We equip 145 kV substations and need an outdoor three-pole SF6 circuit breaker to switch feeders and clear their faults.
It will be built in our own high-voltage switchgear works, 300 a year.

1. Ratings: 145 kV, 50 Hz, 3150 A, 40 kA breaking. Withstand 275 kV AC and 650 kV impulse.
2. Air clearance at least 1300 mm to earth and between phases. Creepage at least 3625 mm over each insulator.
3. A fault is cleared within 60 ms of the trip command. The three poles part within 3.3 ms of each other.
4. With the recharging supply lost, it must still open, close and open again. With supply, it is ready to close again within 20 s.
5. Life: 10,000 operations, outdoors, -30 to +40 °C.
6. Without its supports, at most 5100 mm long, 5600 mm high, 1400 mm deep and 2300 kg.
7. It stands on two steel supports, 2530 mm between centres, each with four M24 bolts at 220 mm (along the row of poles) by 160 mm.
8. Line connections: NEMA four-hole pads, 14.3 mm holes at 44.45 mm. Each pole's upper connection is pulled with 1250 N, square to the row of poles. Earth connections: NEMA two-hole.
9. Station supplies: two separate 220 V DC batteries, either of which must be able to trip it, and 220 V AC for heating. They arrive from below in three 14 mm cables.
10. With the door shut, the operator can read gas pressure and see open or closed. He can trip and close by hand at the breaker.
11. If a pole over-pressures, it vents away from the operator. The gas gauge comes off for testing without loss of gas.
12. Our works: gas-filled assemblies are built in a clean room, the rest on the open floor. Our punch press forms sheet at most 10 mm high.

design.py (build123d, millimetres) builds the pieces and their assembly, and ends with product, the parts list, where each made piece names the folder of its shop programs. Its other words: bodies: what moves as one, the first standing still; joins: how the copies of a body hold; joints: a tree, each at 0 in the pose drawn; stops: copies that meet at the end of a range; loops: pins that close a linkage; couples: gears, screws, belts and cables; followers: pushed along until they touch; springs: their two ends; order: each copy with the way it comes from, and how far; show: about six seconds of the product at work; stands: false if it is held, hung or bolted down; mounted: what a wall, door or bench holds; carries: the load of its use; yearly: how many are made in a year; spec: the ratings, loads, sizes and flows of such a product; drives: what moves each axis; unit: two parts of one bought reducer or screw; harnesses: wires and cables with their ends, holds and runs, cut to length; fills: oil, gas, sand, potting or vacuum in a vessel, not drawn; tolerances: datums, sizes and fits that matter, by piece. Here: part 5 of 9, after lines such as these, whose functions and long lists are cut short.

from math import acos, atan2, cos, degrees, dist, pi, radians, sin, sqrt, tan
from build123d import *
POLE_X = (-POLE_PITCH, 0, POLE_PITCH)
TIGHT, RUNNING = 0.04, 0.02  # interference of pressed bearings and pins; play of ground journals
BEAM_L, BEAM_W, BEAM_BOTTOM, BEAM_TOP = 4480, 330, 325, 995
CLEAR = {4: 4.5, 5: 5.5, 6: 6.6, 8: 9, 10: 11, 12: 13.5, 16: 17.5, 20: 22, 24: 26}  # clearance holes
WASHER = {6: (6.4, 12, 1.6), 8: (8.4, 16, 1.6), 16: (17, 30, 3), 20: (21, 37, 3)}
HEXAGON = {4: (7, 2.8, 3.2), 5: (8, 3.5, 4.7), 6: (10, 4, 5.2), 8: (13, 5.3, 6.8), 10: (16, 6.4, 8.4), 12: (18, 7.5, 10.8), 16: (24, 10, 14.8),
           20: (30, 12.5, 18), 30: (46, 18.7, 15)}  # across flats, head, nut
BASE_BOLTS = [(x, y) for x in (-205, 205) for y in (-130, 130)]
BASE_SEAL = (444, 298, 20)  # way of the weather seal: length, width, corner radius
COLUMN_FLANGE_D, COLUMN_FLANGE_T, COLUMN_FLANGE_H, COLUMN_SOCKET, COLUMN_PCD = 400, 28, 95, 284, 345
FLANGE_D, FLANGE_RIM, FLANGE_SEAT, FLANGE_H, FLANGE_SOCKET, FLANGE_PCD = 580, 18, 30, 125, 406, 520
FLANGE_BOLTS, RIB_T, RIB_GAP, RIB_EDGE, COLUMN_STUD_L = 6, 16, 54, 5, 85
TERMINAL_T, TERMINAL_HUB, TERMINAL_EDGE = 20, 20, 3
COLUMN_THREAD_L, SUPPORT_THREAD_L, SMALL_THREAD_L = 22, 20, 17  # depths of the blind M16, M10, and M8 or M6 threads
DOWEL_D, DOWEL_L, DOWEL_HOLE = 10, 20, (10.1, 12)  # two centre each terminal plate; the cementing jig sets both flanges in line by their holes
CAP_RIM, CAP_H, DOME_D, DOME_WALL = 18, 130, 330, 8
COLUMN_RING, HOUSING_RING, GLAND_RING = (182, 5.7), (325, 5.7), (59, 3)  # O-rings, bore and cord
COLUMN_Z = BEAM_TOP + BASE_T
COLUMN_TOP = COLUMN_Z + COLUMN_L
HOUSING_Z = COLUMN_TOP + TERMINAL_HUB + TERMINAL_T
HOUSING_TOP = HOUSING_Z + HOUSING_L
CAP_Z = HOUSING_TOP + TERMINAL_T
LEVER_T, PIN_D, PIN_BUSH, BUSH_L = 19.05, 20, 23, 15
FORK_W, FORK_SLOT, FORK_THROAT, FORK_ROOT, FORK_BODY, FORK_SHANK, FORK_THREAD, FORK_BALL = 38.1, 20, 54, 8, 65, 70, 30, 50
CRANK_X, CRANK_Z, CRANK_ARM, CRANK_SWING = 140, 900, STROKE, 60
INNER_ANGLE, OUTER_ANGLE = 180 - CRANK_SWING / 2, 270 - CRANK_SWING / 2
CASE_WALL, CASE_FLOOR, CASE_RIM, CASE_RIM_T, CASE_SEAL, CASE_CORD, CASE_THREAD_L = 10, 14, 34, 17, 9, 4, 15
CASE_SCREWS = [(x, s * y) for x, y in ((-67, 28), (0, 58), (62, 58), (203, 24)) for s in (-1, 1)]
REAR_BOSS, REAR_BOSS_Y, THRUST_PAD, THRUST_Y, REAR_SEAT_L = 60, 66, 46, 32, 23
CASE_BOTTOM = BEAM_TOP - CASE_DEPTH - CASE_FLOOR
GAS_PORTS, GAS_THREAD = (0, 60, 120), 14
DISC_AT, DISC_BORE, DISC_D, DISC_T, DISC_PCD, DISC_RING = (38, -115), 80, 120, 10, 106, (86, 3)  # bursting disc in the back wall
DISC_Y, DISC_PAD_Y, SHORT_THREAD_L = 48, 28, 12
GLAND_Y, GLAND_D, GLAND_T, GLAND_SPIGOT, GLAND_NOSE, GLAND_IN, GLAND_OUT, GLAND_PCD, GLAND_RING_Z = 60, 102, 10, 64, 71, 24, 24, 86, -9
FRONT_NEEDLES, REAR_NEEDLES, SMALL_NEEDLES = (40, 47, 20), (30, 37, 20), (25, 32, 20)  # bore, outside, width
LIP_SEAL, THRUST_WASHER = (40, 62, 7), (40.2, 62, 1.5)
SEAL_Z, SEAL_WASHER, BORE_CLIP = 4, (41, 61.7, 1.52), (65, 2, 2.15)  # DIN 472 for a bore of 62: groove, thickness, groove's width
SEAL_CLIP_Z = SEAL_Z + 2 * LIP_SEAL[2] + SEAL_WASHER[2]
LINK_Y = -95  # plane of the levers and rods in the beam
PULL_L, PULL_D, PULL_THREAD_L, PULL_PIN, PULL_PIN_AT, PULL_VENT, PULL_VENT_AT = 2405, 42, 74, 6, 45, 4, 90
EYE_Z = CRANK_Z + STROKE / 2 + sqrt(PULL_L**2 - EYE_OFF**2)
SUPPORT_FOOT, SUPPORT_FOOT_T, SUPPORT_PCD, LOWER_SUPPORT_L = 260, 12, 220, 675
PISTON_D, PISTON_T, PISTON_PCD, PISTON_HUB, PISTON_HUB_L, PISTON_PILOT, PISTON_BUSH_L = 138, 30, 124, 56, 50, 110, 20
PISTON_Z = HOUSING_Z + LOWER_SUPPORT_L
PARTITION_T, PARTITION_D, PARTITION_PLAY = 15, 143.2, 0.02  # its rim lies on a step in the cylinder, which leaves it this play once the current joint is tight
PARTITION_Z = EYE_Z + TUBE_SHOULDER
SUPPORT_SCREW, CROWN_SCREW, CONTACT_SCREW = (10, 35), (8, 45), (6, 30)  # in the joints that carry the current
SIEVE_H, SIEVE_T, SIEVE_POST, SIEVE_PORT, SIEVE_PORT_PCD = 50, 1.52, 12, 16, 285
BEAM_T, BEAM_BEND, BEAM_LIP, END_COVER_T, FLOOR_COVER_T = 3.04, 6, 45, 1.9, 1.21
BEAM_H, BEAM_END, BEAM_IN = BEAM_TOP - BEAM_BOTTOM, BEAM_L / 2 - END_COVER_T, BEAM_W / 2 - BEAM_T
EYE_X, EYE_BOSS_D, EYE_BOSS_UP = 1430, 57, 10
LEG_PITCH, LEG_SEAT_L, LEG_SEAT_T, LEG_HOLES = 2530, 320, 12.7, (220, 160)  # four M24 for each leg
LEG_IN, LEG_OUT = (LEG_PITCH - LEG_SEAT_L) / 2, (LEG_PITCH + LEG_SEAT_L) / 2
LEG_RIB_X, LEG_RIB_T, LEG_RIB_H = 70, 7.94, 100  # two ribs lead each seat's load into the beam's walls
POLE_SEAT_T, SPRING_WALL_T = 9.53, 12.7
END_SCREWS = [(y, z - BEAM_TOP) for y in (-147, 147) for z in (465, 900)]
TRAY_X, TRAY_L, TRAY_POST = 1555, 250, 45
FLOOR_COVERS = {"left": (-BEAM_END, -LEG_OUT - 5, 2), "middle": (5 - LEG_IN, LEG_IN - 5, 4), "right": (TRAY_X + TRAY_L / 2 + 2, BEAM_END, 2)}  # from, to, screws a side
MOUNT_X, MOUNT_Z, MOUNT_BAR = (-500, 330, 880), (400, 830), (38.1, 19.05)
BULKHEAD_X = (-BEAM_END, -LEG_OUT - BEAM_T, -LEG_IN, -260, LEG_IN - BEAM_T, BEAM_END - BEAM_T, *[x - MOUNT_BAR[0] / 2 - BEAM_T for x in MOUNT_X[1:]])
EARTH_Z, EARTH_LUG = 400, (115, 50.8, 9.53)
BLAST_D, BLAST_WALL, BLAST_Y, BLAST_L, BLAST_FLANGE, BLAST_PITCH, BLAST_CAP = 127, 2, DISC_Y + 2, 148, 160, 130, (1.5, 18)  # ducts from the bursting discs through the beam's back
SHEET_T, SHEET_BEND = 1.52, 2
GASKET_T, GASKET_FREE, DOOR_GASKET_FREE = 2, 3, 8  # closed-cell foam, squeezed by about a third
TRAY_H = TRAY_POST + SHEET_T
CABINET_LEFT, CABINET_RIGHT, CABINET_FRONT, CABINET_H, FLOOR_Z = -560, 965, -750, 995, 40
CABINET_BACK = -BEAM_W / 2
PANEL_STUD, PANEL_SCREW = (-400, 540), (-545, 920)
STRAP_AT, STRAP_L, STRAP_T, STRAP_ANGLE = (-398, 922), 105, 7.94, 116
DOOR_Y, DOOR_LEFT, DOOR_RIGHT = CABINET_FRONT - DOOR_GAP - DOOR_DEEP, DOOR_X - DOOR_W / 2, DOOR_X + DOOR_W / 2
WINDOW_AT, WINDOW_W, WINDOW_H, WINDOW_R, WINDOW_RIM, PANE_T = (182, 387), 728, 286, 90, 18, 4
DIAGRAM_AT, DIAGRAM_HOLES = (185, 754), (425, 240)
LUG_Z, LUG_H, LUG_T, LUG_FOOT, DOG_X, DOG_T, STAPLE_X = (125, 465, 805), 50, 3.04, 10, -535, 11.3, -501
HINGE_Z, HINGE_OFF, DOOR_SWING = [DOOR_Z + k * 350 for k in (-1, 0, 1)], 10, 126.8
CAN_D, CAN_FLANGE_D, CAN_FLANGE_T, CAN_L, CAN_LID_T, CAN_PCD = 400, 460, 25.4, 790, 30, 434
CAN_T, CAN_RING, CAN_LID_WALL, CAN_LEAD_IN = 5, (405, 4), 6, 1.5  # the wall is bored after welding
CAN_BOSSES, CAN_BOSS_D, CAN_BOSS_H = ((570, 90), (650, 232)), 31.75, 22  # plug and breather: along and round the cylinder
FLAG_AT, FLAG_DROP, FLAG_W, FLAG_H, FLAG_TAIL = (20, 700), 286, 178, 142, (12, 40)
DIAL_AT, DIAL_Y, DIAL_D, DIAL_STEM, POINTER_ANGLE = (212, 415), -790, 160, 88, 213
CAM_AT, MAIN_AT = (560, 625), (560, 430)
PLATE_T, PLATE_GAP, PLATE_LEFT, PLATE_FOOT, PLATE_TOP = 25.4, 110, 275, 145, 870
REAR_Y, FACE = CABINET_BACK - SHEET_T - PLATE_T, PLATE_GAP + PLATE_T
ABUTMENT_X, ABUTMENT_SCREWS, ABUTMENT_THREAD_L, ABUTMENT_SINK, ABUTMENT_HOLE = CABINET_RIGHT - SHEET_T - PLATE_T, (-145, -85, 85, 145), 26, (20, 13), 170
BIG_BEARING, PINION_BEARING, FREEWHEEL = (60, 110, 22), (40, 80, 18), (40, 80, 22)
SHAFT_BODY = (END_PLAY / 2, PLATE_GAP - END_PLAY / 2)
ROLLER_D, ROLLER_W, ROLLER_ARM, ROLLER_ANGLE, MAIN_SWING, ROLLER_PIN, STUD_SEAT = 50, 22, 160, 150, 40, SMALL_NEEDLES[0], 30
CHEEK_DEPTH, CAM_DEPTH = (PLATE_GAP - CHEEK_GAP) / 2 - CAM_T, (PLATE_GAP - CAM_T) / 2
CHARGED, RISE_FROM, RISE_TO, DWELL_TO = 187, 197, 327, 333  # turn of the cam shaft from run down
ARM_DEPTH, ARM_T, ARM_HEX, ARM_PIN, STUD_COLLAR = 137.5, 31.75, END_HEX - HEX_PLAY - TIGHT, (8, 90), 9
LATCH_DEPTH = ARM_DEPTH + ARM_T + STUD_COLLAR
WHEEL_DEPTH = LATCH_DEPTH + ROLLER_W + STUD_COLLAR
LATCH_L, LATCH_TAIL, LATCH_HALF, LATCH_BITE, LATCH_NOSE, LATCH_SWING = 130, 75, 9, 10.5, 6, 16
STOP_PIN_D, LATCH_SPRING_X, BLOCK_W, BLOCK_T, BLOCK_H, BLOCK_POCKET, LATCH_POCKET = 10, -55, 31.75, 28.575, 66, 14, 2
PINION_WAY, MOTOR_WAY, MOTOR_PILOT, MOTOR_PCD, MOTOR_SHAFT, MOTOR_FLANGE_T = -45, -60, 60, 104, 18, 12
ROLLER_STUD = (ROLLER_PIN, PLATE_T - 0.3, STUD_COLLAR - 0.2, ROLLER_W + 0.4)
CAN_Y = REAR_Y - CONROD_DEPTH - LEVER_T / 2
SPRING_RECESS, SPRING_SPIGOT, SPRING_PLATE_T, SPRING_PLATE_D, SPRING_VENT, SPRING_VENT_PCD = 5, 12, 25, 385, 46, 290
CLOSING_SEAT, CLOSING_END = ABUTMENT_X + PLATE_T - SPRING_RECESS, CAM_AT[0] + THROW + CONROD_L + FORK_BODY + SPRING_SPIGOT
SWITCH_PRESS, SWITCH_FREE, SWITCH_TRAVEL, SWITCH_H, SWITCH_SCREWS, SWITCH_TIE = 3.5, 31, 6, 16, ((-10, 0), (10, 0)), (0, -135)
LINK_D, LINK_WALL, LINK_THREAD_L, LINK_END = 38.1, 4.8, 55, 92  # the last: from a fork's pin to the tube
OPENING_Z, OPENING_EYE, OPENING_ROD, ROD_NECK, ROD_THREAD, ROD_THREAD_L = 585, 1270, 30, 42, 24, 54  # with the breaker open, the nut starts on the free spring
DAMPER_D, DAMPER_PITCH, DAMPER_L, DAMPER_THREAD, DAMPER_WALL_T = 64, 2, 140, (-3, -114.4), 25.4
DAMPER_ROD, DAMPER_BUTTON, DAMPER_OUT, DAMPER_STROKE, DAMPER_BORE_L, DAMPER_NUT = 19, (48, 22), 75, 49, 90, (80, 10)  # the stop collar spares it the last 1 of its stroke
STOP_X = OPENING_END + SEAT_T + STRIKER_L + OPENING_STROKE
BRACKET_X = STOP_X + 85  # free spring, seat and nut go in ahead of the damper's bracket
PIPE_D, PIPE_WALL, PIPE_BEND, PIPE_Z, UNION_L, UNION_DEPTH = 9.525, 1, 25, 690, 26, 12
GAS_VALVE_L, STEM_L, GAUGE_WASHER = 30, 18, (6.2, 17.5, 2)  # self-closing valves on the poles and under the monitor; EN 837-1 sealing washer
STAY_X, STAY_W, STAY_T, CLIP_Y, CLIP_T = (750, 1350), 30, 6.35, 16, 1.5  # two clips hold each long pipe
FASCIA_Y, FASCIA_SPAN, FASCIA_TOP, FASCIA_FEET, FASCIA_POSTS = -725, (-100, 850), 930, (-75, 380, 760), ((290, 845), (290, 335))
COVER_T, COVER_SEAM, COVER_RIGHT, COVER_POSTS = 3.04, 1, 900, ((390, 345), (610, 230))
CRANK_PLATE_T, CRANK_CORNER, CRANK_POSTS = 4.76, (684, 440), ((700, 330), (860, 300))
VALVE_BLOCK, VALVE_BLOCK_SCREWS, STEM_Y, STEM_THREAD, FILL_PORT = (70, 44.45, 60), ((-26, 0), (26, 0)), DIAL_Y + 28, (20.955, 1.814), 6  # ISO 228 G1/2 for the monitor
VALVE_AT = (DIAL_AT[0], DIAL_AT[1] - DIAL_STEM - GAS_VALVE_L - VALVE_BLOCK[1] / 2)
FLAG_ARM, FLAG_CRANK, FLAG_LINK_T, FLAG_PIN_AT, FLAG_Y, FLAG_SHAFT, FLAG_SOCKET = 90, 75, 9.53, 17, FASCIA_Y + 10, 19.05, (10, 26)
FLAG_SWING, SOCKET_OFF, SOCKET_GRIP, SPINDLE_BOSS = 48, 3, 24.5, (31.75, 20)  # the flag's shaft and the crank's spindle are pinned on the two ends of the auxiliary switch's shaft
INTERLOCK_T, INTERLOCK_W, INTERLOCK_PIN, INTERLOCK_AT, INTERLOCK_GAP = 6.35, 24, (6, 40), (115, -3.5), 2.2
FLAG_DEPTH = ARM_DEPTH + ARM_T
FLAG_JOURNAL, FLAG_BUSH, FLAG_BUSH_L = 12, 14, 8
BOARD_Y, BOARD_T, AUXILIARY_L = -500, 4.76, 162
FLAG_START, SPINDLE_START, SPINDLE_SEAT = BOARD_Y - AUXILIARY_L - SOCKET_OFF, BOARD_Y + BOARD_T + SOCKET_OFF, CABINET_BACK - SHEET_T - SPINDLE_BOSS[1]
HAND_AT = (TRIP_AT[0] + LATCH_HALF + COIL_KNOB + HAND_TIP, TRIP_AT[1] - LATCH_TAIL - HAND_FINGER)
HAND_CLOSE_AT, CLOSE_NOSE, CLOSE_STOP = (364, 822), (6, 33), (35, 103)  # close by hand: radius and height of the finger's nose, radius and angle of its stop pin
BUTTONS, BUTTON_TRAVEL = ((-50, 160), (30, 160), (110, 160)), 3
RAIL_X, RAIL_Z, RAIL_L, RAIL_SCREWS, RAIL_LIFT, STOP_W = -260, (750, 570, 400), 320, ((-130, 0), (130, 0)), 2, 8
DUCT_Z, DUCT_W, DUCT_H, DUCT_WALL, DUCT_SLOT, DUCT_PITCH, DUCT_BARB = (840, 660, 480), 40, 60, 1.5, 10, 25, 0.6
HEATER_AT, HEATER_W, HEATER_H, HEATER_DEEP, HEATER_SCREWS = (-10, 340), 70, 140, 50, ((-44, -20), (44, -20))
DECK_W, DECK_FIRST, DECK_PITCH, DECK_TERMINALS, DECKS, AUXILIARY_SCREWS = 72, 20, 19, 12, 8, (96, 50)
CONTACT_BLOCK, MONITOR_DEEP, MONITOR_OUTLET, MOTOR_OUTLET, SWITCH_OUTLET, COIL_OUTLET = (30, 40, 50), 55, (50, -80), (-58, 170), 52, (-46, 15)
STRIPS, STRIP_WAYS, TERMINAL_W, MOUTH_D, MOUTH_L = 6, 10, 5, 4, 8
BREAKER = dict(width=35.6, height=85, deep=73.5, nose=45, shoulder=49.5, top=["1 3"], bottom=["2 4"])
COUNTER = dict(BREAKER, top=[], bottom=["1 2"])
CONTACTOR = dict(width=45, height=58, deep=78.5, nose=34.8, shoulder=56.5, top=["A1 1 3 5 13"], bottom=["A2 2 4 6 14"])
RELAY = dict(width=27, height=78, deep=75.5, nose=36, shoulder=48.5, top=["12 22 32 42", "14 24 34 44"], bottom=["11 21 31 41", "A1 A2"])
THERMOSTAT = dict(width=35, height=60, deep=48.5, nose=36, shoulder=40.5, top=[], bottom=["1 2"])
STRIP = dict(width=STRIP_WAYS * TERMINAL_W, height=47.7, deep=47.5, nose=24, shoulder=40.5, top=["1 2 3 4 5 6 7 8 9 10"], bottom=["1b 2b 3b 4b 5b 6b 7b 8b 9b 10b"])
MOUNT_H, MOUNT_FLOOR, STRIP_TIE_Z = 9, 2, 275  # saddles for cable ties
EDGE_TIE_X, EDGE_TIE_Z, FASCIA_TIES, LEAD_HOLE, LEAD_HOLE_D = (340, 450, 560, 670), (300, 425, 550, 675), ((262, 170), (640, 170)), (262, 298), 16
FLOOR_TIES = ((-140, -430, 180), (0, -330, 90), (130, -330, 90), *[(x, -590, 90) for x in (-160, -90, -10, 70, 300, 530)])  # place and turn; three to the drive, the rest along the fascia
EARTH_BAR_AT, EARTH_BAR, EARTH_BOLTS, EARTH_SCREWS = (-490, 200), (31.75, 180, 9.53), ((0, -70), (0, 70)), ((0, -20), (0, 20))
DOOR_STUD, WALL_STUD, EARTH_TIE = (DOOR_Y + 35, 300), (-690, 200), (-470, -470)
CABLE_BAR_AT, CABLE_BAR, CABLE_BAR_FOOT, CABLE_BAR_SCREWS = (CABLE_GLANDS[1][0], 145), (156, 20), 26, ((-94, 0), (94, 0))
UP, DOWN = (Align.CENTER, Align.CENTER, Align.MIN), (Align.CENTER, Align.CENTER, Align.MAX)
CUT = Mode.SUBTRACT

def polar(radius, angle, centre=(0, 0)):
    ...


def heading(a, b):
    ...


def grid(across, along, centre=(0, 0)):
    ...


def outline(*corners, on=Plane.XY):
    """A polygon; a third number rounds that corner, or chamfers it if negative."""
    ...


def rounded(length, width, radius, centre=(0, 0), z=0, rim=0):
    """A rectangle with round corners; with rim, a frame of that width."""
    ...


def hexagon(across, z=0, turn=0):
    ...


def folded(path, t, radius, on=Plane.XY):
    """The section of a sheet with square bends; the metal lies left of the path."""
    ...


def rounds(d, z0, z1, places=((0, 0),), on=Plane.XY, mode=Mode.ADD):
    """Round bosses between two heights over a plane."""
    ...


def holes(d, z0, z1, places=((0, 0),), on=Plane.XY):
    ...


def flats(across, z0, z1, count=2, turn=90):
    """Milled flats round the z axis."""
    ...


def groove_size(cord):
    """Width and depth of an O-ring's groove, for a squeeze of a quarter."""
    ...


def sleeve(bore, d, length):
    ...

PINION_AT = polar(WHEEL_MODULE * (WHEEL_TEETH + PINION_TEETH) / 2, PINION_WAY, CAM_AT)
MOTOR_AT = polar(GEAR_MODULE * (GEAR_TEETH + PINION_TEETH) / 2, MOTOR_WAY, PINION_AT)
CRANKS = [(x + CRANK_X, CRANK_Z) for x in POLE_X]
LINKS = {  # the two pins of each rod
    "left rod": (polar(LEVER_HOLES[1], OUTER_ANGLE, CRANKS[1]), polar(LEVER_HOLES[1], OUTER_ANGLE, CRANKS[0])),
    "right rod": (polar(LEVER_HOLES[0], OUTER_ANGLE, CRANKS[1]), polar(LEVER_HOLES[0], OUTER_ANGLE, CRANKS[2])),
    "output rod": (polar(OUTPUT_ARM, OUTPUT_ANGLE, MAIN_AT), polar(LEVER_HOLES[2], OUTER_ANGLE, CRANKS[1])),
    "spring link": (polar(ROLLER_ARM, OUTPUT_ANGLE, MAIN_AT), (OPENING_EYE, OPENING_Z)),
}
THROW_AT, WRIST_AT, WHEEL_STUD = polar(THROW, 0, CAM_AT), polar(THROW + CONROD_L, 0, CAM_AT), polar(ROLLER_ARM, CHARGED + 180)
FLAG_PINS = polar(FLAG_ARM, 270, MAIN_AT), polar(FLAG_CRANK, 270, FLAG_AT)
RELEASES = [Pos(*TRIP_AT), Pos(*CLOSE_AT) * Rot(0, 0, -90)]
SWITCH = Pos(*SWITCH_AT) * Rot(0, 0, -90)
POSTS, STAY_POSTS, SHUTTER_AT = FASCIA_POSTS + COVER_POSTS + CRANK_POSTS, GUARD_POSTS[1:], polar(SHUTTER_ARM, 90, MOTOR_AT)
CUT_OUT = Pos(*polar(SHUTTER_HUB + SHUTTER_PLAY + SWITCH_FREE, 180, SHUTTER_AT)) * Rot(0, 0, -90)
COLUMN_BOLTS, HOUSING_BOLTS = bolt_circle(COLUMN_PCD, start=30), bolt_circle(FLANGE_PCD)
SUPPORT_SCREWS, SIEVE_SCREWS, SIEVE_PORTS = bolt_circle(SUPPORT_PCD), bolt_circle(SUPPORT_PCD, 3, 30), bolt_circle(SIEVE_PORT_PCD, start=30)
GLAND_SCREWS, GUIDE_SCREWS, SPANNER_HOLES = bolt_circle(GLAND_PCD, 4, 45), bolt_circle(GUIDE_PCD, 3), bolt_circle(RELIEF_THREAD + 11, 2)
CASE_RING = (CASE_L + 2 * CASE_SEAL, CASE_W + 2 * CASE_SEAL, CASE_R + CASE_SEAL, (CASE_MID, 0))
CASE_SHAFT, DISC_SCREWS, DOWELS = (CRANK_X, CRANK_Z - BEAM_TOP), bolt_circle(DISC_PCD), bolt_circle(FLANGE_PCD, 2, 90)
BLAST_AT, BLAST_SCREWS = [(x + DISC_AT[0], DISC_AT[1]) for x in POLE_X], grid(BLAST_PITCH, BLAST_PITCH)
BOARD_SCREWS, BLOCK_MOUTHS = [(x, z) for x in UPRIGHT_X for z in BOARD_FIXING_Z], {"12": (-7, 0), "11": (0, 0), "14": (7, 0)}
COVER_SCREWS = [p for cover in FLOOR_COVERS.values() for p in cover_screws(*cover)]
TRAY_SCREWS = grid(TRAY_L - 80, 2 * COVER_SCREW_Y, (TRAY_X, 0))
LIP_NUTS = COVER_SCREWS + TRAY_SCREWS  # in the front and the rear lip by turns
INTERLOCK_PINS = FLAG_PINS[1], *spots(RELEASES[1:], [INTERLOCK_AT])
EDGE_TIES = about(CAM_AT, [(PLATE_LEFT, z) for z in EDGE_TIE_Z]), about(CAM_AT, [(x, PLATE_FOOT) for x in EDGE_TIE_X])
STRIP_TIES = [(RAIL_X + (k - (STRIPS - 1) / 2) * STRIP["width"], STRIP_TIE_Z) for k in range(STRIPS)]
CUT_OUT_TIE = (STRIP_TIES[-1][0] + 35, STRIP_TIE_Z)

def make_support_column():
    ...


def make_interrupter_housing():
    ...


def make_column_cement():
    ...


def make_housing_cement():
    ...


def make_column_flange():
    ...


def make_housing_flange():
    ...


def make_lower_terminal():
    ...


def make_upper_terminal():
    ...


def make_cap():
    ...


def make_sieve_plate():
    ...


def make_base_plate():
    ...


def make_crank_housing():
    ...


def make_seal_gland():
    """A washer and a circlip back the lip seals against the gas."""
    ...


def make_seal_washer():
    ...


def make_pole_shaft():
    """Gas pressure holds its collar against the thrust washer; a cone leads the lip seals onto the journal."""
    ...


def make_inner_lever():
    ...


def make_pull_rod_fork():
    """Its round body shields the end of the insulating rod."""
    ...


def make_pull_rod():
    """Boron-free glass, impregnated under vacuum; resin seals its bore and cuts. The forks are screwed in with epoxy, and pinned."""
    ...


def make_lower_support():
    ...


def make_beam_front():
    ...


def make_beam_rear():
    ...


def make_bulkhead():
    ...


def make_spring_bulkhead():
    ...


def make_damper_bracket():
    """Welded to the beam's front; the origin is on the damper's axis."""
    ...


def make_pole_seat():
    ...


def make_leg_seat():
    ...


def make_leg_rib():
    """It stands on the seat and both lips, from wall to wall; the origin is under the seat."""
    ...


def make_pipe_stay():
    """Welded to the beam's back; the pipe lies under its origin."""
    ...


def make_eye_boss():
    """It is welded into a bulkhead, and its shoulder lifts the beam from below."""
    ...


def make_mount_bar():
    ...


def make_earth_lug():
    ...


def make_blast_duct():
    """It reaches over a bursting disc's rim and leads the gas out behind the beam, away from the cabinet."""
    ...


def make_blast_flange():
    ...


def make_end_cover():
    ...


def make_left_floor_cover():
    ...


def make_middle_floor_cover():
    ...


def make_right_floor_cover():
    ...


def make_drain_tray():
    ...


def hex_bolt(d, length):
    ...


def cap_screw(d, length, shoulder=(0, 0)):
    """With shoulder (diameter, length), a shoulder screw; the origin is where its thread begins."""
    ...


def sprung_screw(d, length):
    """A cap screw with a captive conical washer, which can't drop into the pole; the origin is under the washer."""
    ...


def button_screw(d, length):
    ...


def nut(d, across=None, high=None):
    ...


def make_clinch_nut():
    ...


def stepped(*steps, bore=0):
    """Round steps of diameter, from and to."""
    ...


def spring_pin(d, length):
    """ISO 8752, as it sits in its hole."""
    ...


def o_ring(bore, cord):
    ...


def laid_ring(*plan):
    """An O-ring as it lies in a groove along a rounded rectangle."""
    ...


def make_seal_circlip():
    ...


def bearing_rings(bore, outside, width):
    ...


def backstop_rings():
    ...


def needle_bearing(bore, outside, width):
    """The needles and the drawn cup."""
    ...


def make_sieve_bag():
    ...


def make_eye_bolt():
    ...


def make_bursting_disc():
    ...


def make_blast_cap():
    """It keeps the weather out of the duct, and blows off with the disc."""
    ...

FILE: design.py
def make_auxiliary_switch():
    with BuildPart() as part:
        extrude(rounded(112, 70, 4), 4)
        extrude(rounded(66, 66, 6), AUXILIARY_L)
        for k in range(DECKS):
            extrude(rounded(DECK_W, DECK_W, 6, z=DECK_FIRST + DECK_PITCH * k), 8, both=True)
        for way in (-1, 1):
            holes(MOUTH_D, way * DECK_W / 2, way * (DECK_W / 2 - MOUTH_L), [(s * DECK_TERMINALS / 2, DECK_FIRST + DECK_PITCH * k) for k in range(DECKS) for s in (-1, 1)], Plane.YZ)
        holes(10.1, 0, AUXILIARY_L)
        holes(CLEAR[4], 0, 4, grid(*AUXILIARY_SCREWS))
    return part.part


def make_auxiliary_switch_shaft():
    rear, ahead = BOARD_Y - SPINDLE_START, BOARD_Y - FLAG_START
    with BuildPart() as part:
        rounds(10, rear - SOCKET_GRIP, ahead + SOCKET_GRIP)
        holes(3, -10, 10, [(0, ahead + FLAG_PIN_AT)], Plane.YZ)
        holes(3, -10, 10, [(0, rear - FLAG_PIN_AT)], Plane.XZ)
    return part.part


def make_damper_body():
    with BuildPart() as part:
        rounds(DAMPER_D - 2 * DAMPER_PITCH, -DAMPER_L, 0)
        rounds(DAMPER_D, *DAMPER_THREAD)
        flats(0.74 * DAMPER_D, -DAMPER_L, 0.3 * DAMPER_D - DAMPER_L)
        holes(DAMPER_ROD + 0.2, -DAMPER_BORE_L, 0)
    return part.part


def make_damper_rod():
    d, high = DAMPER_BUTTON
    with BuildPart() as part:
        add(stepped((DAMPER_ROD, -2 * DAMPER_ROD, DAMPER_OUT - high), (d, DAMPER_OUT - high, DAMPER_OUT)))
        chamfer(part.edges().group_by(Axis.Z)[-1], 0.3 * high)
    return part.part


def make_monitor_case():
    """The dial's front is on z = 0."""
    stem = [(0, DIAL_Y - STEM_Y)]
    with BuildPart() as part:
        rounds(DIAL_D, -MONITOR_DEEP, 0)
        fillet(part.edges().filter_by(GeomType.CIRCLE), 2)
        holes(DIAL_D - 10, -7, 0)
        extrude(Plane.XZ * Pos(MONITOR_OUTLET[0], stem[0][1]) * hexagon(19, -MONITOR_OUTLET[1]), -30)  # cable gland
        extrude(Plane.XZ * Pos(*stem[0]) * hexagon(27, DIAL_D / 2 - 3), DIAL_STEM - DIAL_D / 2 + 3)
        rounds(STEM_THREAD[0], DIAL_STEM, DIAL_STEM + STEM_L, stem, Plane.XZ)
    return part.part


def make_monitor_dial():
    with BuildPart() as part:
        rounds(DIAL_D - 10, -7, -5)
        with Locations((0, 0, -7)):
            with PolarLocations(DIAL_D / 2 - 19, 21, -45, 270, endpoint=True):
                Box(14, 2.5, 2, align=UP, mode=CUT)
    return part.part


def make_monitor_pointer():
    with BuildPart() as part:
        extrude(outline((-24, -6), (52, -2), (52, 2), (-24, 6), on=Plane.XY.offset(-5)), 2)
        rounds(18, -5, -2)
    return part.part


def make_din_rail():
    """EN 60715 hat rail 35 x 7.5."""
    with BuildPart() as part:
        extrude(folded([(-17.5, 6.5), (-13.5, 6.5), (-13.5, 0), (13.5, 0), (13.5, 6.5), (17.5, 6.5)], 1, 0.8, Plane.YZ), RAIL_L / 2, both=True)
        holes(5.3, 0, 1, RAIL_SCREWS)
    return part.part


def mouths(device):
    """Where the wires enter a rail device, by the terminals' names."""
    return {name: (((k + 0.5) / len(row.split()) - 0.5) * device["width"], way * device["height"] / 2, device["shoulder"] - 16 - 12 * tier)
            for way, edge in ((1, "top"), (-1, "bottom")) for tier, row in enumerate(device[edge]) for k, name in enumerate(row.split())}


def rail_device(device):
    """EN 60715 foot; the rail's face is at z = 5.5."""
    width, shoulder = device["width"], device["shoulder"]
    with BuildPart() as part:
        Box(width, device["height"], shoulder, align=UP)
        Box(width, device["nose"], device["deep"], align=UP)
        Box(width, 32, 5.5, align=UP, mode=CUT)
        with Locations((0, 0, 4.3)):
            Box(width, 35.2, 1.2, align=UP, mode=CUT)
        for x, y, z in mouths(device).values():
            inner = y - MOUTH_L if y > 0 else y + MOUTH_L
            holes(MOUTH_D, -y, -inner, [(x, z)], Plane.XZ)
            holes(MOUTH_D, shoulder - 5, shoulder, [(x, inner)])
    return part.part


def make_miniature_breaker():
    with BuildPart() as part:
        add(rail_device(BREAKER))
        extrude(rounded(BREAKER["width"] - 4, 7, 2, (0, 6), BREAKER["deep"]), 8)
    return part.part


def make_operation_counter():
    with BuildPart() as part:
        add(rail_device(COUNTER))
        extrude(rounded(26, 8, 1, z=COUNTER["deep"]), -2, mode=CUT)
    return part.part


def make_thermostat():
    with BuildPart() as part:
        add(rail_device(THERMOSTAT))
        rounds(20, THERMOSTAT["deep"], THERMOSTAT["deep"] + 3)
    return part.part


def make_terminal_strip():
    with BuildPart() as part:
        add(rail_device(STRIP))
        with Locations((0, 0, 12)):
            with GridLocations(TERMINAL_W, 1, STRIP_WAYS - 1, 1):
                Box(0.3, STRIP["height"], STRIP["deep"], align=UP, mode=CUT)
    return part.part


def make_heater():
    with BuildPart() as part:
        Box(HEATER_W, HEATER_H, HEATER_DEEP, align=UP)
        with Locations((0, 0, HEATER_DEEP / 2)):
            with GridLocations(11, 1, 6, 1):
                Box(8, HEATER_H, HEATER_DEEP, align=UP, mode=CUT)
        extrude(rounded(HEATER_W + 32, 30, 4, (0, HEATER_SCREWS[0][1])), MOUNT_FLOOR)
        holes(CLEAR[4], 0, MOUNT_FLOOR, HEATER_SCREWS)
    return part.part


def wiring_duct(length, openings=()):
    """At each of the openings a finger is broken out for the duct that joins there."""
    inner, root = DUCT_W - 2 * DUCT_WALL, 8
    with BuildPart() as part:
        Box(length, DUCT_W, DUCT_H, align=UP)
        with Locations((0, 0, MOUNT_FLOOR)):
            Box(length, inner, DUCT_H, align=UP, mode=CUT)
        with Locations(*[(0, way * DUCT_W / 2, DUCT_H - 4) for way in (-1, 1)]):
            Box(length, 2 * DUCT_BARB + 0.2, 3, align=DOWN, mode=CUT)
        with Locations((0, 0, root)):
            with GridLocations(DUCT_PITCH, 1, length // DUCT_PITCH, 1):
                Box(DUCT_SLOT, DUCT_W, DUCT_H, align=UP, mode=CUT)
        for x in openings:
            with Locations((x, DUCT_W / 2, root)):
                Box(DUCT_PITCH, inner, DUCT_H, align=UP, mode=CUT)
        holes(CLEAR[4], 0, MOUNT_FLOOR, RAIL_SCREWS)
    return part.part


def duct_cover(length):
    half, top = DUCT_W / 2, DUCT_H + DUCT_WALL
    lip = [(half + DUCT_WALL, top, 1), (half + DUCT_WALL, DUCT_H - 6.5), (half + 0.3, DUCT_H - 6.5), (half - DUCT_BARB, DUCT_H - 4.05), (half, DUCT_H - 4.05), (half, DUCT_H)]
    with BuildPart() as part:
        extrude(outline(*lip, *[(-y, *rest) for y, *rest in lip[::-1]], on=Plane.YZ), length / 2, both=True)
    return part.part


def tie_mount(pad=0):
    """The cable lies along y; with a pad it sticks on, without one it is screwed."""
    with BuildPart() as part:
        extrude(rounded(22, 16, 2), MOUNT_H)
        with Locations((0, 0, 4.5)):
            Box(22, 8, 2.5, align=UP, mode=CUT)
        if pad:
            extrude(rounded(pad, pad, 2), MOUNT_FLOOR)
        else:
            holes(8.5, MOUNT_FLOOR, MOUNT_H)
            holes(CLEAR[4], 0, MOUNT_FLOOR)
    return part.part


def make_bezel():
    with BuildPart() as part:
        rounds(29.5, 0, 11)
        rounds(22, -14, 0)
        holes(22.1, 4 - BUTTON_TRAVEL, 11)
    return part.part


def make_contact_block():
    with BuildPart() as part:
        extrude(rounded(*CONTACT_BLOCK[:2], 2), -CONTACT_BLOCK[2])
        holes(22, -14, 0)
        holes(MOUTH_D, -CONTACT_BLOCK[2], MOUTH_L - CONTACT_BLOCK[2], BLOCK_MOUTHS.values())
    return part.part


def make_selector_knob():
    with BuildPart() as part:
        rounds(22, 4, 12)
        extrude(rounded(7, 28, 3, z=12), 14)
    return part.part


# ---- Places
FLIP = Rot(180, 0, 0)
ALONG = Rot(0, 90, 0)  # z onto x
SHANK = Plane.YZ.location  # z onto x, y onto z
POLES = [Pos(x, 0, 0) for x in POLE_X]


def front(at, y, angle=0):
    """A piece's z points to the viewer."""
    return Pos(at[0], y, at[1]) * Rot(90, 0, 0) * Rot(0, 0, angle)


def side(x, at, angle=0):
    """A piece's z points to the right."""
    return Pos(x, *at) * Plane.YZ.location * Rot(0, 0, angle)


def drive(at, depth, angle=0):
    return front(at, REAR_Y - depth, angle)


def up(z, points=((0, 0),)):
    return [Pos(x, y, z) for x, y in points]


def places(*chain):
    """Each place of one list, followed by each of the next."""
    found = [Location()]
    for link in chain:
        found = [a * b for a in found for b in (link if isinstance(link, list) else [link])]
    return found


def put(piece, *chain):
    return [place * piece for place in places(*chain)]


LEVER_PINS = [polar(CRANK_ARM, INNER_ANGLE, crank) for crank in CRANKS]
EYE_PINS = [(x, EYE_Z) for x in POLE_X]
PULL_FORKS = [front(a, 0, heading(a, b)) for pins in zip(LEVER_PINS, EYE_PINS) for a, b in (pins, pins[::-1])]
LINK_FORKS = [front(a, LINK_Y, heading(a, b)) for pins in LINKS.values() for a, b in (pins, pins[::-1])]
LINK_TUBES = [front(((a[0] + b[0]) / 2, (a[1] + b[1]) / 2), LINK_Y, heading(a, b)) * ALONG for a, b in LINKS.values()]
LINK_NUTS = [tube * turn * Pos(0, 0, round(dist(*pins)) / 2 - LINK_END) for tube, pins in zip(LINK_TUBES, LINKS.values()) for turn in (FLIP, Rot())]
WRIST = front(WRIST_AT, CAN_Y)
FORKS = [*PULL_FORKS, *LINK_FORKS[:2], *places(LINK_FORKS[2:4], FLIP), *LINK_FORKS[4:], WRIST]  # the right rod's pins have their heads in front
GLANDS = [front(crank, -GLAND_Y) for crank in CRANKS]
POLE_LEVERS = [front(crank, LINK_Y + LEVER_T / 2, OUTER_ANGLE) for crank in CRANKS]
COLUMN_ENDS = [Pos(0, 0, COLUMN_Z), Pos(0, 0, COLUMN_TOP) * FLIP]
HOUSING_ENDS = [Pos(0, 0, HOUSING_Z), Pos(0, 0, HOUSING_TOP) * FLIP]
BOLT_SEATS = [places(face, up(0, HOUSING_BOLTS)) for face in (Pos(0, 0, HOUSING_Z - TERMINAL_T) * FLIP, Pos(0, 0, CAP_Z + CAP_RIM))]
NUT_SEATS = [places(end, up(FLANGE_SEAT, HOUSING_BOLTS)) for end in HOUSING_ENDS]
VALVE_Z = (PISTON_Z + PISTON_T, PARTITION_Z + PARTITION_T)
PORTS = places(POLES, up(CASE_BOTTOM, [(x, 0) for x in GAS_PORTS]), FLIP)
ROLLER_AT = (polar(ROLLER_ARM, ROLLER_ANGLE, MAIN_AT), polar(ROLLER_ARM, 270, MAIN_AT), polar(ROLLER_ARM, CHARGED + 180, CAM_AT))
ROLLERS = [drive(ROLLER_AT[0], (PLATE_GAP - ROLLER_W) / 2), drive(ROLLER_AT[1], LATCH_DEPTH), drive(ROLLER_AT[2], LATCH_DEPTH)]
ON_FACE = drive((0, 0), FACE)
LATCHES = places(drive((0, 0), LATCH_DEPTH), RELEASES)
LATCH_SPRINGS = places(LATCHES, Pos(LATCH_SPRING_X, LATCH_HALF - LATCH_POCKET, ROLLER_W / 2) * Rot(-90, 0, 0))
BIG_BEARINGS = [drive(at, depth) for depth in (-BIG_BEARING[2], PLATE_GAP) for at in (CAM_AT, MAIN_AT)]
BIG_JOURNALS = [drive(at, depth) for depth in (SHAFT_BODY[0] - BIG_BEARING[2], SHAFT_BODY[1]) for at in (CAM_AT, MAIN_AT)]
SHAFT_ENDS = [*places(POLE_LEVERS, up(LEVER_T)), front(MAIN_AT, LINK_Y + LEVER_T / 2) * FLIP,
              drive(CAM_AT, WHEEL_DEPTH + PLATE_T), drive(PINION_AT, WHEEL_DEPTH + PLATE_T)]
CAN_AXIS, OPENING_AXIS = (CAN_Y, CAM_AT[1]), (LINK_Y, OPENING_Z)
CAN = side(CABINET_RIGHT, CAN_AXIS)
CAN_ENDS = [CAN, CAN * Pos(0, 0, CAN_L) * FLIP]
CAN_PORTS = [CAN * Rot(0, 0, angle) * Pos(CAN_D / 2 - CAN_T, 0, along) * ALONG for along, angle in CAN_BOSSES]
DAMPER = side(STOP_X + DAMPER_OUT - DAMPER_STROKE, OPENING_AXIS) * FLIP
BEAM_ENDS = [side(BEAM_END, (0, BEAM_TOP)), Rot(0, 0, 180) * side(BEAM_END, (0, BEAM_TOP))]
EYES = up(BEAM_TOP + EYE_BOSS_UP, [(-EYE_X, 0), (EYE_X, 0)])
LEG_X = (-LEG_PITCH / 2, LEG_PITCH / 2)
STAYS = places(POLES[:2], [Pos(x, 0, PIPE_Z + PIPE_D / 2) for x in STAY_X])
DISCS = places(POLES, up(BEAM_TOP), front(DISC_AT, DISC_Y), FLIP)
BLASTS = places(up(BEAM_TOP), [front(at, 0) for at in BLAST_AT], FLIP)
PANEL_X = CABINET_LEFT - GASKET_T - SHEET_T
HINGE_AT = (DOOR_RIGHT + HINGE_OFF, CABINET_FRONT - HINGE_OFF)
HINGES = [Pos(*HINGE_AT, z) for z in HINGE_Z]
DOGS = [front((DOG_X, z), CABINET_FRONT - LUG_FOOT) for z in LUG_Z[::2]]
WINDOW = front(WINDOW_AT, DOOR_Y)
DIAGRAM_SCREWS = places(front(DIAGRAM_AT, DOOR_Y), up(0, grid(*DIAGRAM_HOLES)))
FEET = up(FLOOR_Z, [(x, FASCIA_Y + 22) for x in FASCIA_FEET])
VALVE = front(VALVE_AT, FASCIA_Y)
MONITOR_VALVE, RED_FLAG = Pos(DIAL_AT[0], STEM_Y, VALVE_AT[1] + VALVE_BLOCK[1] / 2), front((FLAG_AT[0], 0), FASCIA_Y)
CONTROLS = [front(at, FASCIA_Y) for at in BUTTONS]
RAILS = [front((RAIL_X, z), BOARD_Y) for z in RAIL_Z]
ROWS = [{"F1": BREAKER, "F2": BREAKER, "F3": BREAKER, "K1": CONTACTOR}, {"B2": THERMOSTAT, "P1": COUNTER, "K2": RELAY, "K3": RELAY, "K4": RELAY}, {f"X{k + 1}": STRIP for k in range(STRIPS)}]
WIDTHS = [[device["width"] for device in row.values()] for row in ROWS]
SLOTS = [[rail * Pos(sum(row[:k]) + row[k] / 2 - sum(row) / 2, 0, RAIL_LIFT) for k in range(len(row))] for rail, row in zip(RAILS, WIDTHS)]
END_STOPS = [rail * Pos(s * (sum(row) + STOP_W) / 2, 0, RAIL_LIFT) for s in (-1, 1) for rail, row in zip(RAILS, WIDTHS)]
BOARD, HEATER, EARTHING = front((0, 0), BOARD_Y), front(HEATER_AT, BOARD_Y), front(EARTH_BAR_AT, CABINET_BACK - SHEET_T)
CABLE_BRIDGE = front(CABLE_BAR_AT, BOARD_Y)
BOND_STUDS = [side(DOOR_RIGHT, DOOR_STUD) * FLIP, side(CABINET_RIGHT, WALL_STUD) * FLIP]
TIE_SADDLES = [*places(BOARD, up(0, STRIP_TIES)), *places(drive(CAM_AT, PLATE_GAP), up(PLATE_T / 2, EDGE_TIES[0]), Rot(0, -90, 0)),
               *places(drive(CAM_AT, PLATE_GAP), up(PLATE_T / 2, EDGE_TIES[1]), Rot(90, 0, -90)), ON_FACE * SWITCH * Pos(*SWITCH_TIE), BOARD * Pos(*CUT_OUT_TIE)]
TIE_PADS = [*[Pos(x, y, FLOOR_Z + SHEET_T) * Rot(0, 0, 180 + turn) for x, y, turn in FLOOR_TIES],
            *[front(at, FASCIA_Y + SHEET_T, 180) * FLIP for at in FASCIA_TIES], Pos(*EARTH_TIE, FLOOR_Z + SHEET_T) * Rot(0, 0, 180)]
FLANGE_RING_Z, CORD_Z = groove_size(HOUSING_RING[1])[1] / 2, groove_size(CASE_CORD)[1] / 2  # an O-ring lies at half its groove's depth
POLE_SHAFTS = [front(crank, 0, INNER_ANGLE) for crank in CRANKS]
REAR_SEATS = places(POLE_SHAFTS, up(-THRUST_Y - 0.5 - REAR_NEEDLES[2]))
NEEDLE_SEATS = places(ROLLERS + LATCHES, up((ROLLER_W - SMALL_NEEDLES[2]) / 2))
CAM_SHAFT, MAIN_SHAFT, PINION_SHAFT, GEAR_MOTOR = drive(CAM_AT, 0), drive(MAIN_AT, 0, ROLLER_ANGLE), drive(PINION_AT, 0, PINION_WAY + 180), drive(MOTOR_AT, FACE)
ROLLER_STUDS = [drive(ROLLER_AT[1], ARM_DEPTH + ARM_T), drive(ROLLER_AT[2], WHEEL_DEPTH) * FLIP]

CRANK, BACKSTOP, HAND_TRIP = drive(THROW_AT, WHEEL_DEPTH + PLATE_T), drive(PINION_AT, 0), drive(HAND_AT, FACE)
STUD_BACKS = places([*ROLLER_STUDS, CRANK], up(-PLATE_T), FLIP)
DRIVE_CLIPS = [drive(ROLLER_AT[0], PLATE_GAP - CHEEK_DEPTH), *places(ROLLER_STUDS, up(sum(ROLLER_STUD[2:]))), *places(LATCHES, up(ROLLER_W + 0.2))]
ABUTMENT, SPRING_WALL, SPRING_PLATE = side(ABUTMENT_X, CAN_AXIS), side(LEG_OUT, OPENING_AXIS), side(CLOSING_END, CAN_AXIS)
SLIDERS = places(SPRING_PLATE, up(SPRING_PLATE_T / 2), [Rot(), Rot(0, 0, 180)])
HAND_CLOSE, SPINDLE, COVER_Y = drive(HAND_CLOSE_AT, FACE), front(FLAG_AT, SPINDLE_START, 90) * FLIP, FASCIA_Y + SHEET_T
SHUTTER, CRANK_SWITCH = front(SHUTTER_AT, COVER_Y), front((0, 0), COVER_Y + SWITCH_H) * CUT_OUT
POST_SCREWS = [front(at, COVER_Y - t) for t, posts in ((SHEET_T, FASCIA_POSTS), (CRANK_PLATE_T, CRANK_POSTS), (COVER_T, COVER_POSTS + STAY_POSTS)) for at in posts]
FLAG, INTERLOCK = front(FLAG_AT, FLAG_START), drive(FLAG_PINS[1], FLAG_DEPTH - INTERLOCK_T, heading(*INTERLOCK_PINS))
STRAP_BOLTS = [side(PANEL_X - STRAP_T, STRAP_AT) * FLIP, side(PANEL_X, PANEL_SCREW) * FLIP, side(CABINET_RIGHT + STRAP_T, STRAP_AT)]
STRAP_NUTS = [side(CABINET_LEFT + SHEET_T, STRAP_AT), side(CABINET_LEFT + SHEET_T, PANEL_SCREW), side(CABINET_RIGHT - SHEET_T, STRAP_AT) * FLIP]
EARTH_NUTS = [*[side(PANEL_X + SHEET_T + k * HEXAGON[12][2], PANEL_STUD) for k in (0, 1)], *places(EARTHING, up(-SHEET_T, EARTH_BOLTS), FLIP)]

if __name__ == "__main__":
    housing_flange, upper_terminal, cap = make_housing_flange(), make_upper_terminal(), make_cap()
    flange_washer, cap_bolt, flange_nut = sleeve(*WASHER[20]), hex_bolt(20, 100), nut(20)
    front_needles, front_cup = needle_bearing(*FRONT_NEEDLES)
    rear_needles, rear_cup = needle_bearing(*REAR_NEEDLES)
    small_needles, small_cup = needle_bearing(*SMALL_NEEDLES)
    big_inner, big_outer = bearing_rings(*BIG_BEARING)
    pinion_inner, pinion_outer = bearing_rings(*PINION_BEARING)
    backstop_inner, backstop_outer = backstop_rings()
    bezel, fascia_bush = make_bezel(), stepped((FLAG_BUSH + TIGHT, -FLAG_BUSH_L, 0), (20, 0, 1), bore=FLAG_JOURNAL)
    assembly = Compound(children=[
        *put(make_beam_front(), up(BEAM_TOP)),  # Beam front
        *put(make_beam_rear(), up(BEAM_TOP)),  # Beam rear
        *put(make_bulkhead(), [side(x, (0, BEAM_TOP)) for x in BULKHEAD_X]),  # Bulkhead
        *put(make_spring_bulkhead(), side(LEG_OUT, (0, BEAM_TOP))),  # Spring bulkhead
        *put(make_damper_bracket(), side(BRACKET_X, OPENING_AXIS)),  # Damper bracket
        *put(make_pole_seat(), POLES, up(BEAM_TOP - BEAM_T - POLE_SEAT_T)),  # Pole seat
        *put(make_leg_seat(), [Pos(x, 0, BEAM_BOTTOM) for x in LEG_X]),  # Leg seat
        *put(make_leg_rib(), [side(x + s * LEG_RIB_X, (0, BEAM_BOTTOM)) for x in LEG_X for s in (-1, 1)]),  # Leg rib
        *put(make_pipe_stay(), STAYS),  # Pipe stay
        *put(make_eye_boss(), EYES),  # Eye boss
        *put(make_eye_bolt(), EYES),  # Eye bolt
        *put(make_mount_bar(), [front((x, sum(MOUNT_Z) / 2), -BEAM_IN) for x in MOUNT_X]),  # Mount bar
        *put(make_earth_lug(), [side(x - EARTH_LUG[2] / 2, (BEAM_W / 2, EARTH_Z)) for x in LEG_X]),  # Earth lug
        *put(make_clinch_nut(), up(BEAM_BOTTOM + BEAM_T, LIP_NUTS)),  # Lip nut
        *put(make_clinch_nut(), BEAM_ENDS, up(-BEAM_T, END_SCREWS), FLIP),  # End cover nut
        *put(make_end_cover(), BEAM_ENDS),  # End cover
        *put(hex_bolt(6, 12), BEAM_ENDS, up(END_COVER_T, END_SCREWS)),  # End cover bolt
        *put(make_left_floor_cover(), Pos(sum(FLOOR_COVERS["left"][:2]) / 2, 0, BEAM_BOTTOM)),  # Left floor cover
        *put(make_middle_floor_cover(), up(BEAM_BOTTOM)),  # Middle floor cover
        *put(make_right_floor_cover(), Pos(sum(FLOOR_COVERS["right"][:2]) / 2, 0, BEAM_BOTTOM)),  # Right floor cover
        *put(button_screw(6, 10), up(BEAM_BOTTOM - FLOOR_COVER_T, COVER_SCREWS), FLIP),  # Cover screw
        *put(make_drain_tray(), Pos(TRAY_X, 0, BEAM_BOTTOM - TRAY_H), FLIP),  # Drain tray
        *put(sleeve(*WASHER[6][:2], TRAY_POST), up(BEAM_BOTTOM - TRAY_POST, TRAY_SCREWS)),  # Tray post
        *put(hex_bolt(6, 55), up(BEAM_BOTTOM - TRAY_H, TRAY_SCREWS), FLIP),  # Tray bolt

        *put(make_base_plate(), POLES, up(BEAM_TOP)),  # Base plate
        *put(laid_ring(*BASE_SEAL), POLES, up(BEAM_TOP + CORD_Z)),  # Base O-ring
        *put(sleeve(*WASHER[16]), POLES, up(COLUMN_Z, BASE_BOLTS)),  # Base washer
        *put(hex_bolt(16, 60), POLES, up(COLUMN_Z + WASHER[16][2], BASE_BOLTS)),  # Base bolt
        *put(nut(16), POLES, up(BEAM_TOP - BEAM_T - POLE_SEAT_T, BASE_BOLTS), FLIP),  # Base nut
        *put(make_support_column(), POLES, up(COLUMN_Z)),  # Support column
        *put(make_column_flange(), POLES, COLUMN_ENDS),  # Column flange
        *put(make_column_cement(), POLES, COLUMN_ENDS),  # Column cement
        *put(o_ring(*COLUMN_RING), POLES, COLUMN_ENDS, up(-FLANGE_RING_Z)),  # Column O-ring
        *put(stepped((16, -COLUMN_STUD_L, 0)), POLES, up(COLUMN_Z - COLUMN_THREAD_L + COLUMN_STUD_L, COLUMN_BOLTS)),  # Column stud
        *put(sleeve(*WASHER[16]), POLES, COLUMN_ENDS, up(COLUMN_FLANGE_T, COLUMN_BOLTS)),  # Column washer
        *put(nut(16), POLES, COLUMN_ENDS[0], up(COLUMN_FLANGE_T + WASHER[16][2], COLUMN_BOLTS)),  # Column nut
        *put(hex_bolt(16, 50), POLES, COLUMN_ENDS[1], up(COLUMN_FLANGE_T + WASHER[16][2], COLUMN_BOLTS)),  # Column bolt
        *put(make_lower_terminal(), POLES, up(HOUSING_Z)),  # Lower terminal
        *put(make_interrupter_housing(), POLES, up(HOUSING_Z)),  # Interrupter housing
        *put(make_housing_cement(), POLES, HOUSING_ENDS),  # Housing cement
        *put(housing_flange, POLES, HOUSING_ENDS[0]),  # Housing flange
        *put(housing_flange, POLES[0], HOUSING_ENDS[1]),  # Yellow flange
        *put(housing_flange, POLES[1], HOUSING_ENDS[1]),  # Green flange
        *put(housing_flange, POLES[2], HOUSING_ENDS[1]),  # Red flange
        *put(upper_terminal, POLES[0], up(HOUSING_TOP)),  # Yellow terminal
        *put(upper_terminal, POLES[1], up(HOUSING_TOP)),  # Green terminal
        *put(upper_terminal, POLES[2], up(HOUSING_TOP)),  # Red terminal
        *put(stepped((DOWEL_D, 0, DOWEL_L)), POLES, HOUSING_ENDS, up(-DOWEL_L / 2, DOWELS)),  # Terminal dowel
        *put(cap, POLES[0], up(CAP_Z)),  # Yellow cap
        *put(cap, POLES[1], up(CAP_Z)),  # Green cap
        *put(cap, POLES[2], up(CAP_Z)),  # Red cap
        *put(o_ring(*HOUSING_RING), POLES, [*HOUSING_ENDS, Pos(0, 0, CAP_Z)], up(-FLANGE_RING_Z)),  # Housing O-ring
        *put(flange_washer, POLES, BOLT_SEATS[0] + NUT_SEATS[0]),  # Flange washer
        *put(hex_bolt(20, 80), POLES, BOLT_SEATS[0], up(WASHER[20][2])),  # Flange bolt
        *put(flange_nut, POLES, NUT_SEATS[0], up(WASHER[20][2])),  # Flange nut
        *put(flange_washer, POLES[0], BOLT_SEATS[1] + NUT_SEATS[1]),  # Yellow washer
        *put(cap_bolt, POLES[0], BOLT_SEATS[1], up(WASHER[20][2])),  # Yellow bolt
        *put(flange_nut, POLES[0], NUT_SEATS[1], up(WASHER[20][2])),  # Yellow nut
        *put(flange_washer, POLES[1], BOLT_SEATS[1] + NUT_SEATS[1]),  # Green washer
        *put(cap_bolt, POLES[1], BOLT_SEATS[1], up(WASHER[20][2])),  # Green bolt
        *put(flange_nut, POLES[1], NUT_SEATS[1], up(WASHER[20][2])),  # Green nut
        *put(flange_washer, POLES[2], BOLT_SEATS[1] + NUT_SEATS[1]),  # Red washer
        *put(cap_bolt, POLES[2], BOLT_SEATS[1], up(WASHER[20][2])),  # Red bolt
        *put(flange_nut, POLES[2], NUT_SEATS[1], up(WASHER[20][2])),  # Red nut
        *put(make_sieve_bag(), POLES, up(CAP_Z)),  # Sieve bag
        *put(sleeve(WASHER[6][0], SIEVE_POST, SIEVE_H), POLES, up(CAP_Z, SIEVE_SCREWS)),  # Sieve post
        *put(make_sieve_plate(), POLES, up(CAP_Z + SIEVE_H)),  # Sieve plate
        *put(cap_screw(6, 65), POLES, up(CAP_Z + SIEVE_H + SIEVE_T, SIEVE_SCREWS)),  # Sieve screw

        *put(make_crank_housing(), POLES, up(BEAM_TOP)),  # Crank housing
        *put(laid_ring(*CASE_RING), POLES, up(BEAM_TOP - CORD_Z)),  # Case O-ring
        *put(cap_screw(8, 30), POLES, up(BEAM_TOP - CASE_RIM_T, CASE_SCREWS), FLIP),  # Case screw
        *put(make_bursting_disc(), DISCS),  # Bursting disc
        *put(o_ring(*DISC_RING), DISCS, up(groove_size(DISC_RING[1])[1] / 2)),  # Disc O-ring
        *put(cap_screw(6, 20), DISCS, up(DISC_T, DISC_SCREWS)),  # Disc screw
        *put(make_blast_duct(), BLASTS, up(BLAST_Y)),  # Blast duct
        *put(make_blast_flange(), BLASTS, up(BEAM_W / 2)),  # Blast flange
        *put(make_blast_cap(), BLASTS, up(BLAST_Y + BLAST_L)),  # Blast cap
        *put(make_clinch_nut(), BLASTS, up(BEAM_IN, BLAST_SCREWS), FLIP),  # Blast nut
        *put(hex_bolt(6, 12), BLASTS, up(BEAM_W / 2 + BEAM_T, BLAST_SCREWS)),  # Blast bolt
        *put(make_seal_gland(), GLANDS),  # Seal gland
        *put(o_ring(*GLAND_RING), GLANDS, up(GLAND_RING_Z)),  # Gland O-ring
        *put(cap_screw(8, 25), GLANDS, up(GLAND_T, GLAND_SCREWS)),  # Gland screw
        *put(sleeve(*LIP_SEAL), GLANDS, up(SEAL_Z) + up(SEAL_Z + LIP_SEAL[2])),  # Shaft seal
        *put(make_seal_washer(), GLANDS, up(SEAL_CLIP_Z - SEAL_WASHER[2])),  # Seal washer
        *put(make_seal_circlip(), GLANDS, up(SEAL_CLIP_Z)),  # Seal circlip
        *put(front_cup, GLANDS, up(0.5 - GLAND_IN)),  # Front needle cup
        *put(front_needles, GLANDS, up(0.5 - GLAND_IN)),  # Front needles
        *put(rear_cup, REAR_SEATS),  # Rear needle cup
        *put(rear_needles, REAR_SEATS),  # Rear needles
        *put(sleeve(*THRUST_WASHER), GLANDS, up(-GLAND_IN - THRUST_WASHER[2])),  # Thrust washer
        *put(make_pole_shaft(), POLE_SHAFTS),  # Pole shaft
        *put(make_inner_lever(), POLE_SHAFTS),  # Inner lever
        *put(make_pull_rod_fork(), PULL_FORKS, SHANK),  # Pull rod fork
        *put(make_pull_rod(), PULL_FORKS[::2], SHANK, up(FORK_BODY)),  # Pull rod
        *put(spring_pin(PULL_PIN, 40), PULL_FORKS, Pos(FORK_BODY + PULL_PIN_AT, 0, -20)),  # Pull rod pin

        *put(make_lower_support(), POLES, up(HOUSING_Z)),  # Lower support
        *put(sprung_screw(*SUPPORT_SCREW), POLES, HOUSING_ENDS, up(SUPPORT_FOOT_T, SUPPORT_SCREWS)),  # Support screw
